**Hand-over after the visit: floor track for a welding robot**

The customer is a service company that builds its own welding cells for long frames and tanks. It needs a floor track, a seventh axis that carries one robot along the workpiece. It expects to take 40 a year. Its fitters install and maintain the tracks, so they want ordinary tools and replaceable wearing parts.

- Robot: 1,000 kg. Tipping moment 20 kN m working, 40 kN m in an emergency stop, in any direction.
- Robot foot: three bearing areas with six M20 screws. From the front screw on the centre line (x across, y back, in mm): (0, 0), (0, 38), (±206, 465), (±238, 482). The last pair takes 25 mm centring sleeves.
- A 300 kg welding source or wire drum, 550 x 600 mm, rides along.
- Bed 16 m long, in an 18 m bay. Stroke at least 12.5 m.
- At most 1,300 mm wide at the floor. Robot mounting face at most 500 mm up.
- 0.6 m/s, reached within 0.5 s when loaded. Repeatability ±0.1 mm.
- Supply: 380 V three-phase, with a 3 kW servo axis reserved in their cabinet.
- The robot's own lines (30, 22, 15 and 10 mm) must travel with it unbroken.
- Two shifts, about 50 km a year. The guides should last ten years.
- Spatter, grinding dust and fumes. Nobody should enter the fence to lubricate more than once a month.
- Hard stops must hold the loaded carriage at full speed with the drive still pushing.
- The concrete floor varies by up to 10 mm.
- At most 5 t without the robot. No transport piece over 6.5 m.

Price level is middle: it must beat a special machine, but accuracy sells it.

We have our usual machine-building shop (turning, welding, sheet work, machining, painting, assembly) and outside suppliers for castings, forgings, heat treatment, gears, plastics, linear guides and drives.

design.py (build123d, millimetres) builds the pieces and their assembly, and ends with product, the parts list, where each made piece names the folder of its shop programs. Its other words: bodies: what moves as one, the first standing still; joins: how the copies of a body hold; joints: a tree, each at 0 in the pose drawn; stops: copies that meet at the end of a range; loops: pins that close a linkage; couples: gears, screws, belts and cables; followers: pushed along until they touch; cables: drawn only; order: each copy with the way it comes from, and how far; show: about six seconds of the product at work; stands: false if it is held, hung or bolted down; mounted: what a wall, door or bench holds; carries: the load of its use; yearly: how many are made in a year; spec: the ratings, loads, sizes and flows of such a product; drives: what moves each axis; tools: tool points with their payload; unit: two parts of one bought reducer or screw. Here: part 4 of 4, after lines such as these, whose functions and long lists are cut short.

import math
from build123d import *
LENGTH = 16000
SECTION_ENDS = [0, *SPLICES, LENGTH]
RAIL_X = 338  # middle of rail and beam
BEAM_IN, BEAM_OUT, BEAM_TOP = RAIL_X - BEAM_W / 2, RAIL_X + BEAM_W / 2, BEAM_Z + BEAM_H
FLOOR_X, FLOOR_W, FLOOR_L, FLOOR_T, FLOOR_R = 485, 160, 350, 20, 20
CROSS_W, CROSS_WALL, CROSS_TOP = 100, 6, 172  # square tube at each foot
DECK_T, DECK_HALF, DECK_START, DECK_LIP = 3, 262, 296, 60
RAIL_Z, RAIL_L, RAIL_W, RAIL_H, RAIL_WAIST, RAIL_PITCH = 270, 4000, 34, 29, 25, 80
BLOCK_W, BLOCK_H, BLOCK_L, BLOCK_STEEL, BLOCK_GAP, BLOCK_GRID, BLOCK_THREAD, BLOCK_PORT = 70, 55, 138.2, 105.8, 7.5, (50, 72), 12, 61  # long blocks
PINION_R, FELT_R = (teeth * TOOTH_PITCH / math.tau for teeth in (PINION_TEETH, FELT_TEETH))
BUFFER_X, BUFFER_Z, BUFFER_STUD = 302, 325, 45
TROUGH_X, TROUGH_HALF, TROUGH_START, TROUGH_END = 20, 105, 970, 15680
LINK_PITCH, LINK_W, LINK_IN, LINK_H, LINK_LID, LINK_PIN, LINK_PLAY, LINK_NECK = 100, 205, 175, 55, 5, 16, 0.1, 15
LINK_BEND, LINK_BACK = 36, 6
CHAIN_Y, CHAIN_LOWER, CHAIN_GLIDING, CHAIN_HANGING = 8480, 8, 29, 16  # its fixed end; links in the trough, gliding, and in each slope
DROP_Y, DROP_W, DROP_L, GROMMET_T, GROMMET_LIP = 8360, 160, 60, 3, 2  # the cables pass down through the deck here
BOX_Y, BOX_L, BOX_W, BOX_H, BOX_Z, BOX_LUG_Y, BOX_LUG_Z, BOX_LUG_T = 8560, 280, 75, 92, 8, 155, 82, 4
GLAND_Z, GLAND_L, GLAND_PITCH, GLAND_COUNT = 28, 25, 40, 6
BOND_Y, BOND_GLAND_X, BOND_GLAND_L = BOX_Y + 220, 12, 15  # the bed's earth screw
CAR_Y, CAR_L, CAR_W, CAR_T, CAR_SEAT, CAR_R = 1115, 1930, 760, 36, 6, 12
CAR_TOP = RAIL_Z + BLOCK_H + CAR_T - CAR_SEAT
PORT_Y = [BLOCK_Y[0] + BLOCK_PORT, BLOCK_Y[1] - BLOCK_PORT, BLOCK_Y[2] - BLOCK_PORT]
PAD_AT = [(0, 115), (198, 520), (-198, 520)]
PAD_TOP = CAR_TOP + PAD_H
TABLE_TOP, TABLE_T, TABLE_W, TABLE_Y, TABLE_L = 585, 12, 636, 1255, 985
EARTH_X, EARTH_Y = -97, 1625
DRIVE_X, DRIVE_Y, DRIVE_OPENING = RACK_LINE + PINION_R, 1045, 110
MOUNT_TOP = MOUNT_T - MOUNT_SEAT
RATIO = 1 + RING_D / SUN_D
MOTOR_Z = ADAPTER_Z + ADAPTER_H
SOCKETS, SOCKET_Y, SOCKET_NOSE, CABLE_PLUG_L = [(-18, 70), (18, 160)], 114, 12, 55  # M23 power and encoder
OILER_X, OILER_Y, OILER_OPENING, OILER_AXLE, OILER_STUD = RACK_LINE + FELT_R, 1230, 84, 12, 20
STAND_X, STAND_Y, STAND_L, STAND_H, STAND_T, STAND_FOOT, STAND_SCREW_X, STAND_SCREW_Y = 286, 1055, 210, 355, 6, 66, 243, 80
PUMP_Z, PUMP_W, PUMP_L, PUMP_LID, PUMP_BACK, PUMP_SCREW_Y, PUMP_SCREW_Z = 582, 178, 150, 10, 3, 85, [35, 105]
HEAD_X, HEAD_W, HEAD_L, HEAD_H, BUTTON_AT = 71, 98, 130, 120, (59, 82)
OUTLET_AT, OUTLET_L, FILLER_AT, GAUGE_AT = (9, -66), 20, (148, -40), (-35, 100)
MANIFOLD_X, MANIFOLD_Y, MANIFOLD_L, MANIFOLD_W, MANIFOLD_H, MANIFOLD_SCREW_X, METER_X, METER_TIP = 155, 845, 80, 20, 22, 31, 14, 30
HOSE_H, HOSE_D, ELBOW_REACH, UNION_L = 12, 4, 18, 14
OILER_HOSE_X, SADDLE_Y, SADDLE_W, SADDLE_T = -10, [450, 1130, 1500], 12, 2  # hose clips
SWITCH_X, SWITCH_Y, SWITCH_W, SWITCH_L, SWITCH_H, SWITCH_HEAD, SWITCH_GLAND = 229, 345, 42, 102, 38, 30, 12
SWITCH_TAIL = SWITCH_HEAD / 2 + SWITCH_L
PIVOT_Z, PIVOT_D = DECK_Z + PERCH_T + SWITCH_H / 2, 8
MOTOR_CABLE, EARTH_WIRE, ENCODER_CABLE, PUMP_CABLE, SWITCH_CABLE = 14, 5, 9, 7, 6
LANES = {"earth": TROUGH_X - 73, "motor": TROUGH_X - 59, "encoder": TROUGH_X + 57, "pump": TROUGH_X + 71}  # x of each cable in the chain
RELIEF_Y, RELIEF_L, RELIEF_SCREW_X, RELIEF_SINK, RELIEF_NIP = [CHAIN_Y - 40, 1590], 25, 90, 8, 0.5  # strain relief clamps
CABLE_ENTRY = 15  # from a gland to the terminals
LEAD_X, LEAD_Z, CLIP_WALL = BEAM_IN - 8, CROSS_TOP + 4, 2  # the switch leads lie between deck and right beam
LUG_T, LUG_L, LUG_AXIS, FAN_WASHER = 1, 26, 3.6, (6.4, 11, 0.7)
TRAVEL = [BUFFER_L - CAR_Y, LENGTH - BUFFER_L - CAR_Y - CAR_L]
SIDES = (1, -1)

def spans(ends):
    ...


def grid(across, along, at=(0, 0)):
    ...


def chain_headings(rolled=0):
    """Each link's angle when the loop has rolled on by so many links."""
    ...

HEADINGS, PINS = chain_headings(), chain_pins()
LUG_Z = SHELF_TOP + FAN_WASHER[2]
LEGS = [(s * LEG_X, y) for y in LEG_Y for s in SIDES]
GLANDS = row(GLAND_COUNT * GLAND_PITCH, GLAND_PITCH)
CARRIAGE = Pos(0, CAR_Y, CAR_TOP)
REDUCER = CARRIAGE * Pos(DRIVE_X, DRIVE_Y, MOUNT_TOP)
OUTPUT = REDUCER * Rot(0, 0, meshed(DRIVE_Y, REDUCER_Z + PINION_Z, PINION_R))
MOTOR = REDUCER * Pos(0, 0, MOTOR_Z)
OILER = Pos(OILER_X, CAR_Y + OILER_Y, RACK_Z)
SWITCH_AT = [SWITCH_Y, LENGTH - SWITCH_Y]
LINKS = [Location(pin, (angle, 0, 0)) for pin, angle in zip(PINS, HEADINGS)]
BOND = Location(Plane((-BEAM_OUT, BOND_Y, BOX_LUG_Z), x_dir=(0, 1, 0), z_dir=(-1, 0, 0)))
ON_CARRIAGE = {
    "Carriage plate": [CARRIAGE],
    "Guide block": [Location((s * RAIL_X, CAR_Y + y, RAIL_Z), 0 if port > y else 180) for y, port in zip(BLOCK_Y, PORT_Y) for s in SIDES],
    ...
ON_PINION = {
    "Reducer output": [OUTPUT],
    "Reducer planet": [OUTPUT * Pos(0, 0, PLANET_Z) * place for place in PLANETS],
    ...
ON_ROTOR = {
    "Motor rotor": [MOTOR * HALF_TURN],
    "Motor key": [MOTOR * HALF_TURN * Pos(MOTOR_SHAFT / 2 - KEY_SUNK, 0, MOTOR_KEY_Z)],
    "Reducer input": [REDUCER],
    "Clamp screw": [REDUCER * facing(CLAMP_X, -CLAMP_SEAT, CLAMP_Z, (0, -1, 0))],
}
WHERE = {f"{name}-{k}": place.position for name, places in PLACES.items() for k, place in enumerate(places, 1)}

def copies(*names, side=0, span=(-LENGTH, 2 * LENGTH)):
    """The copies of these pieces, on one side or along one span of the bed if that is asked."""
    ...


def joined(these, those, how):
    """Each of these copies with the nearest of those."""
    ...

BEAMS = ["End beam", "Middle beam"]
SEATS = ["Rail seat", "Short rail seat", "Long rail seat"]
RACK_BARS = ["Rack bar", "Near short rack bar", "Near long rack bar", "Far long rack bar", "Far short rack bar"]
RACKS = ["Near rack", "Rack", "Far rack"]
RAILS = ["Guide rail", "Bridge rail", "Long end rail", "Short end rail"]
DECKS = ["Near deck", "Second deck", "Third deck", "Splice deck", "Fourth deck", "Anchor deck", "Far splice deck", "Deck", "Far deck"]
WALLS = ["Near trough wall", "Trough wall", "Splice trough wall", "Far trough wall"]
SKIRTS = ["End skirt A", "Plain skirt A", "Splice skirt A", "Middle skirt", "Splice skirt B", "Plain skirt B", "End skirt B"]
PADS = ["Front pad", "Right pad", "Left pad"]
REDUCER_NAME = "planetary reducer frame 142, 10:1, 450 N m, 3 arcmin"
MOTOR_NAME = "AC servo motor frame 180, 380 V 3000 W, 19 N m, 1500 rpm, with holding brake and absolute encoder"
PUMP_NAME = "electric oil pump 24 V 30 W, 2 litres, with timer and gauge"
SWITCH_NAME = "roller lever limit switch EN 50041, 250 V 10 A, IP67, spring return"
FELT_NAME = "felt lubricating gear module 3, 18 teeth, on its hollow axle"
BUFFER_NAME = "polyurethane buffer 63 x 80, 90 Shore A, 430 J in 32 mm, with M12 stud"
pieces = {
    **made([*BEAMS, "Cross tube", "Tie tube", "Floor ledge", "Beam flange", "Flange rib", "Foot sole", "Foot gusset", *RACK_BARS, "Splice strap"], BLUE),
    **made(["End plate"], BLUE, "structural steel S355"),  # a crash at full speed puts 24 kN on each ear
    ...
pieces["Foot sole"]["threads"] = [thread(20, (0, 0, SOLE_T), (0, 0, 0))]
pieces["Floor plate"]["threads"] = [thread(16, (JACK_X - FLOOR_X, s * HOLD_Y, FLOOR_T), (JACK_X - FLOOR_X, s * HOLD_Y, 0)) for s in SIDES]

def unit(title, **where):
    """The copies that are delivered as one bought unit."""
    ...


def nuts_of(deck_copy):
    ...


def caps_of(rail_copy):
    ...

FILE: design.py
def section_welds(span):
    """MAG fillet welds. The section is then stress relieved and milled, and all its seats are ground in one setting."""
    def here(*names, side=0):
        return copies(*names, side=side, span=span)

    welds = joined(here("Beam flange", "Flange rib", "Foot sole", "Foot gusset", *SEATS, *RACK_BARS), here(*BEAMS), "weld")
    for side in SIDES:
        welds += joined(here("Cross tube", "Tie tube"), here(*BEAMS, side=side), "weld")
    for small, large in (("Foot gusset", "Foot sole"), ("Flange rib", "Beam flange"), ("Joint pad", "Tie tube"), ("Floor ledge", "Cross tube")):
        welds += joined(here(small), here(large), "weld")
    return welds


joins = [
    *[weld for span in spans(SECTION_ENDS) for weld in section_welds(span)],
    *joined(copies(*PADS), copies("Carriage plate"), "weld"),
    *joined(copies("Pedestal leg"), copies("Pedestal shoe"), "weld"),
    *joined(copies("Pedestal leg"), copies("Pedestal bearer"), "weld"),
    ["Gear guard cheek-1", "Gear guard-1", "weld"],
    ["Deck grommet-1", "Anchor deck-1", "snap"],
    *joined(copies("Hatch lid", "Duct lid"), copies("Duct tray"), "snap"),
    ["Pinion-1", "Reducer output-1", "press"],
    *[[nut, copy, "press"] for copy in copies(*DECKS) for nut in nuts_of(copy)],
    *[[cap, copy, "press"] for copy in copies(*RAILS) for cap in caps_of(copy)],
    *joined(copies("Splice dowel"), copies("Beam flange"), "press"),
    ["Adapter plug-1", "Reducer adapter-1", "press"],
    ["Reducer input-1", "Motor rotor-1", "clamp"],
]

ABOVE, BELOW, NEAR, FAR, RIGHT, LEFT = (0, 0, 1), (0, 0, -1), (0, -1, 0), (0, 1, 0), (1, 0, 0), (-1, 0, 0)
HALVES = [((-LENGTH, LENGTH / 2), NEAR, FAR), ((LENGTH / 2, 2 * LENGTH), FAR, NEAR)]  # span, outward, inward


def put(names, way=ABOVE, travel=150):
    return {"put": names, "from": way, "travel": travel}


def drop(*names, travel=150):
    return [put(copies(name), ABOVE, travel) for name in names]


def end_to_end(names, way=ABOVE, travel=150):
    """Lengths that butt against each other, one station after the other."""
    return [put([c for c in names if round(WHERE[c].Y) == y], way, travel) for y in sorted({round(WHERE[c].Y) for c in names})]


def from_sides(*names, travel=60, **where):
    return [put(copies(*names, side=s, **where), (s, 0, 0), travel) for s in SIDES]


def built(name, steps, **way_in):
    return [{"group": name, "steps": [step for step in steps if step.get("put") != []]}, {"put": [f"@{name}"], **(way_in or {"from": ABOVE, "travel": 500})}]


def section_steps(span):
    def here(*names):
        return copies(*names, span=span)

    middle = sum(span) / 2
    return [
        {"put": here(*BEAMS)},
        put(here("Cross tube", "Tie tube"), ABOVE, 300),
        put(here("Joint pad", "Floor ledge"), ABOVE, 300),
        put(copies("Beam flange", span=(span[0], middle)), NEAR),
        put(copies("Beam flange", span=(middle, span[1])), FAR),
        *from_sides("Flange rib", "Foot sole", travel=150, span=span),
        *from_sides("Foot gusset", travel=150, span=span),
        *end_to_end(here(*SEATS)),
        *end_to_end(here(*RACK_BARS)),
        put(here("Jack screw")),
        put(here("Jack nut")),
    ]


def post_steps(k):
    return [{"put": [f"Pedestal shoe-{k}"]}, put([f"Pedestal leg-{k}"]), put([f"Pedestal bearer-{k}"])]


def end_steps(span, outward, inward):
    ways = [("End plate", outward), ("End washer", outward), ("End screw", outward), ("Cover angle", inward), ("Angle screw", inward)]
    return [
        *[put(copies(name, span=span), way) for name, way in ways],
        *[put(unit(BUFFER_NAME, span=span, side=s), inward) for s in SIDES],
        put(copies("Buffer washer", span=span), outward),
        put(copies("Buffer nut", span=span), outward),
    ]


def clamp_steps(clamp_halves, screws):
    return [*(put([half]) for half in clamp_halves), put(screws)]


def tilted_in(copy):
    """A deck gets its clinch nuts, goes under the rack bars with its left edge, and is laid down."""
    turn = {"at": (-DECK_HALF, 0, CROSS_TOP), "axis": NEAR, "angle": 20}
    return built(f"{copy} with nuts", [{"put": [copy]}, put(nuts_of(copy), BELOW, 20)], turn=turn, path=[(40, 0, 0), (0, 0, 300)])


CHAIN = ["Chain anchor-1", *copies("Chain link"), "Chain tow end-1"]
# Screws on the carriage go in with medium thread locker. The track works inside the fence of the robot's cell.
order = [
    {"put": copies("Floor plate")},
    *[step for k, span in enumerate(spans(SECTION_ENDS), 1) for step in built(f"bed section {k}", section_steps(span))],
    put(copies("Splice dowel", "Splice bolt"), NEAR, 90),
    put(copies("Splice nut"), FAR, 50),
    *built("hold-downs", [{"put": copies("Foot bolt")}, put(copies("Foot nut"), BELOW), put(copies("Foot washer"), BELOW)]),  # they go in one by one
    *drop("Splice strap", "Strap screw", "Cable clip", travel=300),
    put(copies("Cable clip screw"), LEFT, 60),
    {"put": ["End floor-1"], "path": [(0, 0, 20), (0, -400, 0)]},
    {"put": ["End floor-2"], "path": [(0, 0, 20), (0, 400, 0)]},
    *drop("Floor screw"),
    *[step for copy in copies(*DECKS) for step in tilted_in(copy)],
    *drop("Deck screw", "Deck grommet", "Duct tray", "Tray screw", "Hatch lid", "Duct lid"),
    put(copies(*WALLS)),
    *drop("Wall screw", "Glide bar", "Glide screw", "Switch plate", "Switch plate screw"),
    *[put(unit(SWITCH_NAME, span=span)) for span, _, _ in HALVES],
    *drop("Switch screw"),
    put(copies("Connector box"), LEFT),
    *[put(copies(name), LEFT) for name in ("Box screw", "Bed earth washer", "Bed earth lug", "Bed earth screw")],
    *end_to_end(copies(*RAILS)),
    *drop("Locating screw", "Rail screw", "Rail cap", travel=60),
    *end_to_end(copies(*RACKS)),  # each is pitched to the last with a gauge rack, screwed down, and only then reamed and pinned
    *drop("Rack screw", "Rack dowel", "Guard spacer", "Rack guard", "Guard screw", travel=60),
    put(copies("Guide block"), NEAR, CAR_Y + CAR_L + BLOCK_L),
    *built("carriage weldment", [
        {"put": ["Carriage plate-1"]},
        put(copies(*PADS)),
        *built("gear guard", [{"put": ["Gear guard-1"]}, put(["Gear guard cheek-1"], RIGHT)], **{"from": BELOW, "travel": 150}),
        put(copies("Switch cam", "Buffer striker"), BELOW),
        put(copies("Cam screw", "Striker screw", "Gear guard screw"), BELOW),
    ], path=[(0, 0, CAR_SEAT + 1), (8, 0, 0), (0, 0, 500)]),
    *drop("Block screw"),
    *built("drive", [
        {"put": ["Reducer plate-1"]},
        put(unit(REDUCER_NAME)),
        *[{"put": [copy], "path": [(0, 0, 35), (x, y, 0)]} for copy, (x, y) in zip(copies("Reducer screw"), grid(100, 100))],
        put(["Pinion spacer-1"], BELOW),
        put(["Pinion key-1"], tuple(OUTPUT.x_axis.direction)),
        *[put(copies(name), BELOW) for name in ("Pinion", "Pinion retainer", "Safety washer", "Pinion screw")],
    ], path=[(8, 0, 0), (0, 0, 200)]),
    *drop("Mount washer", "Mount screw", travel=60),
    *drop("Mesh adjuster", "Adjuster screw", travel=60),
    *built("push bolts", [{"put": copies("Push bolt")}, put(copies("Push nut"), LEFT, 70)], **{"from": RIGHT, "travel": 80}),
    put(unit(MOTOR_NAME)),
    put(["Clamp screw-1"], NEAR),
    put(["Adapter plug-1"], NEAR),
    *drop("Motor screw", travel=250),
    *built("rack oiler", [{"put": unit(FELT_NAME)}, *drop("Oiler bracket", "Oiler nut")], path=[(8, 0, 0), (0, 0, 150)]),
    *drop("Oiler washer", "Oiler screw", "Oil elbow", "Right distributor", "Left distributor", "Distributor screw", "Hose clip", "Hose clip screw", "Pump stand", "Stand screw"),
    *[step for k in range(1, len(LEGS) + 1) for step in built(f"post {k}", post_steps(k))],
    *drop("Shoe screw", "Chain shelf", "Shelf screw", "Toothed washer", "Earth lug", "Earth screw", "Chain anchor", "Anchor screw"),
    *clamp_steps(copies("Fixed strain relief"), copies("Fixed relief screw")),
    *[{"put": [copy], "in_place": "opened"} for copy in CHAIN[1:]],  # each link's cheeks are sprung over the pins of the next
    *drop("Tow screw"),
    *clamp_steps(copies("Strain relief"), copies("Relief screw")),
    {"put": copies("Power plug", "Encoder plug"), "path": [(0, 0, -15), (0, 50, 0), (0, 0, 300)]},
    *drop("Pedestal top", "Top screw"),
    *[step for half in HALVES for step in end_steps(*half)],
    *from_sides("Cover support", travel=150),
    *from_sides("Support screw"),
    *[{"put": copies(*SKIRTS, side=s), "path": [(s * 15, 0, 0), (0, 0, 35), (s * 5, 0, 0), (0, 0, 200)]} for s in SIDES],
    *from_sides("Skirt screw"),
    *drop("Cover strip", "Cover screw"),
    put(unit(PUMP_NAME), RIGHT, 250),
    put(copies("Pump screw"), RIGHT, 250),
]

LINK_BODIES = ["bed", *(f"link {k}" for k in range(1, len(CHAIN) - 1)), "carriage"]
BENDS = [b - a for a, b in spans(HEADINGS)]


def run(body, corners, d, frame=Location()):
    """Points along straight stretches with bends of a little over three diameters."""
    corners = [(frame * Pos(*c)).position for c in corners]
    ways = [(b - a).normalized() for a, b in spans(corners)]
    points = [(corners[0], ways[0])]
    for corner, (before, after) in zip(corners[1:], spans(ways)):
        lead = 3.3 * d * math.tan(math.radians(before.get_angle(after)) / 2)
        points += [(corner - before * lead, before), (corner + after * lead, after)]
    return [[body, list(point), list(way)] for point, way in points + [(corners[-1], ways[-1])]]


def to_box(x, k):
    """From the k-th gland of the connector box under the left beam to x."""
    return [(GLAND_L - BEAM_OUT, BOX_Y + GLANDS[k], GLAND_Z), (x, BOX_Y + GLANDS[k], GLAND_Z)]


def chain_cable(d, finish, k, lane, onward):
    """From the box up through the deck, through every link, and on across the carriage."""
    low, tow = PINS[0], PINS[-1]
    bed = run("bed", [*to_box(lane, k), (lane, DROP_Y, GLAND_Z), (lane, DROP_Y, low.Z), (lane, low.Y + LINK_PITCH / 2, low.Z)], d)
    links = [[body, list((place * Pos(lane - TROUGH_X, LINK_PITCH / 2, 0)).position), list(place.y_axis.direction)] for body, place in zip(LINK_BODIES, LINKS)][1:-1]
    carriage = run("carriage", [(lane, tow.Y + LINK_PITCH / 2 - CAR_Y, TOW_H), *onward], d, CARRIAGE)
    return {"d": d, "finish": finish, "through": bed + links + carriage}


def to_motor(lane, socket):
    x, y, z = DRIVE_X + socket[0], DRIVE_Y + SOCKET_Y, MOUNT_TOP + MOTOR_Z + socket[1] - CABLE_PLUG_L
    return [(lane, TABLE_Y + 50, TOW_H), (x, y, TOW_H), (x, y, z)]

def switch_cable(k, y, way):
    x, tail, low = LEAD_X, y - way * SWITCH_TAIL, LEAD_Z
    corners = [(x, BOX_Y + GLANDS[k], low), (x, y, low), (x, tail + way * 20, PIVOT_Z), (x, tail - way * 40, PIVOT_Z), (SWITCH_X, tail - way * 40, PIVOT_Z), (SWITCH_X, tail + way * CABLE_ENTRY, PIVOT_Z)]
    return {"d": SWITCH_CABLE, "finish": "black rubber", "through": run("bed", to_box(x, k) + corners, SWITCH_CABLE)}


def hose(corners, d=HOSE_D):
    return {"d": d, "finish": "#d8d4cc plastic", "through": run("carriage", [(*c, HOSE_H)[:3] for c in corners], d, CARRIAGE)}


def block_hoses(s):
    inner, outer, rail = s * (MANIFOLD_X - METER_X), s * (MANIFOLD_X + METER_X), s * RAIL_X
    front, rear = MANIFOLD_Y - METER_TIP, MANIFOLD_Y + METER_TIP
    return [
        hose([(inner, front), (inner, PORT_Y[1] - 25), (rail, PORT_Y[1] - 25), (rail, PORT_Y[0] + ELBOW_REACH)]),
        hose([(outer, front), (outer, PORT_Y[1]), (rail - s * ELBOW_REACH, PORT_Y[1])]),
        hose([(outer, rear), (outer, rear + 25), (rail, rear + 25), (rail, PORT_Y[2] - ELBOW_REACH)]),
    ]


def chain_pin(k, bend):
    back = LINK_BACK if k > 1 else 0  # the first link lies on the deck
    return {"name": f"pin {k}", "type": "hinge", "on": LINK_BODIES[k - 1], "moves": LINK_BODIES[k], "at": list(PINS[k]), "axis": RIGHT, "range": [-back - bend, LINK_BEND - bend], "limp": True}


def rolled(links):
    headings = chain_headings(links)
    bends = [b - a for a, b in spans(headings)]
    free = (len(BENDS) - CHAIN_HANGING - 1, len(BENDS) - CHAIN_HANGING // 2 - 1, len(BENDS))
    travel = LINK_PITCH * sum(math.cos(math.radians(a)) - math.cos(math.radians(b)) for a, b in zip(headings, HEADINGS))
    return {"travel": round(travel, 2), **{f"pin {k}": bend - BENDS[k - 1] for k, bend in enumerate(bends, 1) if k not in free}}


def traverse(start, end):
    way = 1 if end > start else -1
    return [{"move": rolled(k), "seconds": 0.16 if k in (start + way, end) else 0.07, "steady": True} for k in range(start + way, end + way, way)] + [{"move": rolled(end), "seconds": 0.3}]


BOND_END = (BOND * Pos(0, LUG_L, FAN_WASHER[2] + LUG_AXIS)).position
BOND_WAY = [(-BEAM_OUT - BOND_GLAND_X, BOX_Y + BOX_L / 2 + k * BOND_GLAND_L, GLAND_Z) for k in (0, 2)] + [(BOND_END.X, BOND_Y, GLAND_Z), tuple(BOND_END)]
TOW_H, LUG_H = PINS[-1].Z - CAR_TOP, LUG_Z + LUG_AXIS - CAR_TOP
UNION = MANIFOLD_L / 2 + UNION_L
PUMP_H = PUMP_Z - CAR_TOP
PUMP_GLAND = (STAND_X + BUTTON_AT[0], STAND_Y + HEAD_L / 2 - CABLE_ENTRY, PUMP_H + BUTTON_AT[1])
PUMP_OUTLET = (STAND_X + OUTLET_AT[0], STAND_Y + OUTLET_AT[1])

product = {
    "name": "Robot seventh-axis linear track, 16 m, 1000 kg",
    "yearly": 40,
    "pieces": pieces,
    "bodies": {
        "bed": [],
        "carriage": copies(*ON_CARRIAGE),
        "pinion": copies(*ON_PINION),
        "rotor": copies(*ON_ROTOR),
        "felt gear": ["Felt gear-1"],
        "near lever": ["Switch lever-1"],
        "far lever": ["Switch lever-2"],
        **{body: [copy] for body, copy in zip(LINK_BODIES[1:-1], CHAIN[1:-1])},
    },
    "joins": joins,
    "joints": [
        {"name": "travel", "type": "slide", "on": "bed", "moves": "carriage", "at": [0, CAR_Y + CAR_L / 2, RAIL_Z + BLOCK_H], "axis": FAR, "range": TRAVEL},
        {"name": "pinion", "type": "hinge", "on": "carriage", "moves": "pinion", "at": list(REDUCER.position), "axis": ABOVE},
        {"name": "rotor", "type": "hinge", "on": "carriage", "moves": "rotor", "at": list(MOTOR.position), "axis": ABOVE},
        {"name": "felt gear", "type": "hinge", "on": "carriage", "moves": "felt gear", "at": list(OILER.position), "axis": ABOVE},
        {"name": "near limit", "type": "hinge", "on": "bed", "moves": "near lever", "at": [SWITCH_X, SWITCH_AT[0], PIVOT_Z], "axis": RIGHT, "range": [0, 60]},
        {"name": "far limit", "type": "hinge", "on": "bed", "moves": "far lever", "at": [SWITCH_X, SWITCH_AT[1], PIVOT_Z], "axis": LEFT, "range": [0, 60]},
        *[chain_pin(k, bend) for k, bend in enumerate(BENDS[:-1], 1)],
    ],
    "loops": [{"between": LINK_BODIES[-2:], "at": list(PINS[-2]), "axis": RIGHT}],
    "stops": [{"joint": "travel", "at": at, "between": ["Carriage plate-1", buffer]} for at, buffer in zip(TRAVEL, ("Buffer-1", "Buffer-3"))],
    "couples": [
        {"follows": "pinion", "drive": "travel", "ratio": math.degrees(1 / PINION_R), "between": ["Pinion-1", "Rack-1"]},
        {"follows": "felt gear", "drive": "travel", "ratio": math.degrees(1 / FELT_R), "between": ["Felt gear-1", "Rack-1"]},
        {"follows": "rotor", "drive": "pinion", "ratio": RATIO, "between": ["Reducer input-1", "Reducer planet-1"], "unit": True},
    ],
    "followers": [
        {"joint": "near limit", "between": ["Switch lever-1", "Switch cam-1"], "toward": -1},
        {"joint": "far limit", "between": ["Switch lever-2", "Switch cam-2"], "toward": -1},
    ],
    # 19 N m (45 peak) x 10 x 0.95 on a pitch radius of 38.2 mm; 1500 rpm give 600 mm/s; at rated force the laden carriage gains 2.2 m/s a second
    "drives": [{"joint": "travel", "by": ["Motor stator-1", "Motor rotor-1"], "rated": 4700, "peak": 11000, "speed": 600, "brake": True}],
    "tools": [{"on": "Carriage plate-1", "at": [0, CAR_Y + sum(y for _, y in PAD_AT) / 3, PAD_TOP], "payload_kg": 1000}],
    "stands": False,
    "mounted": copies("Floor plate"),  # bolted down on site; the anchors belong to the floor
    "carries": [{"on": copies(*PADS), "newtons": 9810}],
    # The cabinet (isolator, 16 A breaker, servo drive, PLC, safety relay, 24 V supply with a 2 A fuse for each load) stands apart and plugs into the connector box.
    # 380 V three-phase from the servo drive, 8 A rated and 24 A peak: motor, by the orange cable (4 x 2.5 mm2).
    # 24 V from the drive's brake output, 1 A: brake, by a screened pair in the orange cable.
    # 5 V from the drive's feedback input, 0.2 A: encoder, by the green cable.
    # 24 V from a PLC output, 1.3 A: oil pump and its level contact, by the grey cable.
    # 24 V from the drive's two overtravel inputs, 10 mA: limit switches, normally closed, by the two black two-core cables.
    # Protective earth, 6 mm2: from the box to an earth screw on the bed and to one on the carriage; motor and pump have an earth core.
    # The cell's stop buttons open the safety relay, which takes the torque off the drive and drops the brake.
    # The robot brings its own power, signal and air lines. They run unbroken from its cabinet through the duct and the four free lanes of clamps and chain.
    "cables": [
        chain_cable(MOTOR_CABLE, "#e07020 plastic", 1, LANES["motor"], to_motor(LANES["motor"], SOCKETS[0])),
        chain_cable(EARTH_WIRE, "#b4c828 plastic", 0, LANES["earth"], [(LANES["earth"], RELIEF_Y[1] - 55, TOW_H), (EARTH_X, RELIEF_Y[1] - 55, LUG_H), (EARTH_X, EARTH_Y - LUG_L, LUG_H)]),
        {"d": EARTH_WIRE, "finish": "#b4c828 plastic", "through": run("bed", BOND_WAY, EARTH_WIRE)},
        chain_cable(ENCODER_CABLE, "#2c8c46 plastic", 2, LANES["encoder"], to_motor(LANES["encoder"], SOCKETS[1])),
        chain_cable(PUMP_CABLE, "grey plastic", 3, LANES["pump"], [(LANES["pump"], TABLE_Y - 40, TOW_H), (PUMP_GLAND[0], TABLE_Y - 40, TOW_H), (PUMP_GLAND[0], TABLE_Y - 40, PUMP_GLAND[2]), PUMP_GLAND]),
        switch_cable(4, SWITCH_AT[0], 1),
        switch_cable(5, SWITCH_AT[1], -1),
        # Oil lines: pump, distributors, six blocks and the felt gear
        hose([(*PUMP_OUTLET, PUMP_H - OUTLET_L), (*PUMP_OUTLET, 70), (PUMP_OUTLET[0], MANIFOLD_Y), (MANIFOLD_X + UNION, MANIFOLD_Y)], 6),
        hose([(MANIFOLD_X - UNION, MANIFOLD_Y), (80, MANIFOLD_Y), (0, MANIFOLD_Y - 70), (-80, MANIFOLD_Y), (UNION - MANIFOLD_X, MANIFOLD_Y)], 6),
        *block_hoses(1),
        *block_hoses(-1),
        hose([(METER_X - MANIFOLD_X, MANIFOLD_Y + METER_TIP), (METER_X - MANIFOLD_X, MANIFOLD_Y + METER_TIP + 25), (OILER_HOSE_X, MANIFOLD_Y + METER_TIP + 25), (OILER_HOSE_X, OILER_Y), (OILER_X + 80, OILER_Y, OILER_STUD + HOSE_H), (OILER_X + ELBOW_REACH, OILER_Y, OILER_STUD + HOSE_H)]),
    ],
    "order": order,
    "show": [step for start, end in spans([0, 15, 38, 0]) for step in traverse(start, end)],
    "spec": {
        "size": [LENGTH + 2 * BUFFER_STUD, 2 * FLOOR_X + FLOOR_W, None],
        "grams": 4300000,
        "volts": 380,
        "watts": 3000,
        "loads": [
            {"on": "Pedestal top-1", "newtons": 3000, "way": BELOW},
            {"on": "Front pad-1", "newtons": 45000, "way": ABOVE},  # the robot's working moment of 20 kN m
            {"on": "End plate-1", "newtons": 24000, "way": NEAR, "at": [BUFFER_X, 0, BUFFER_Z]},
        ],
    },
}
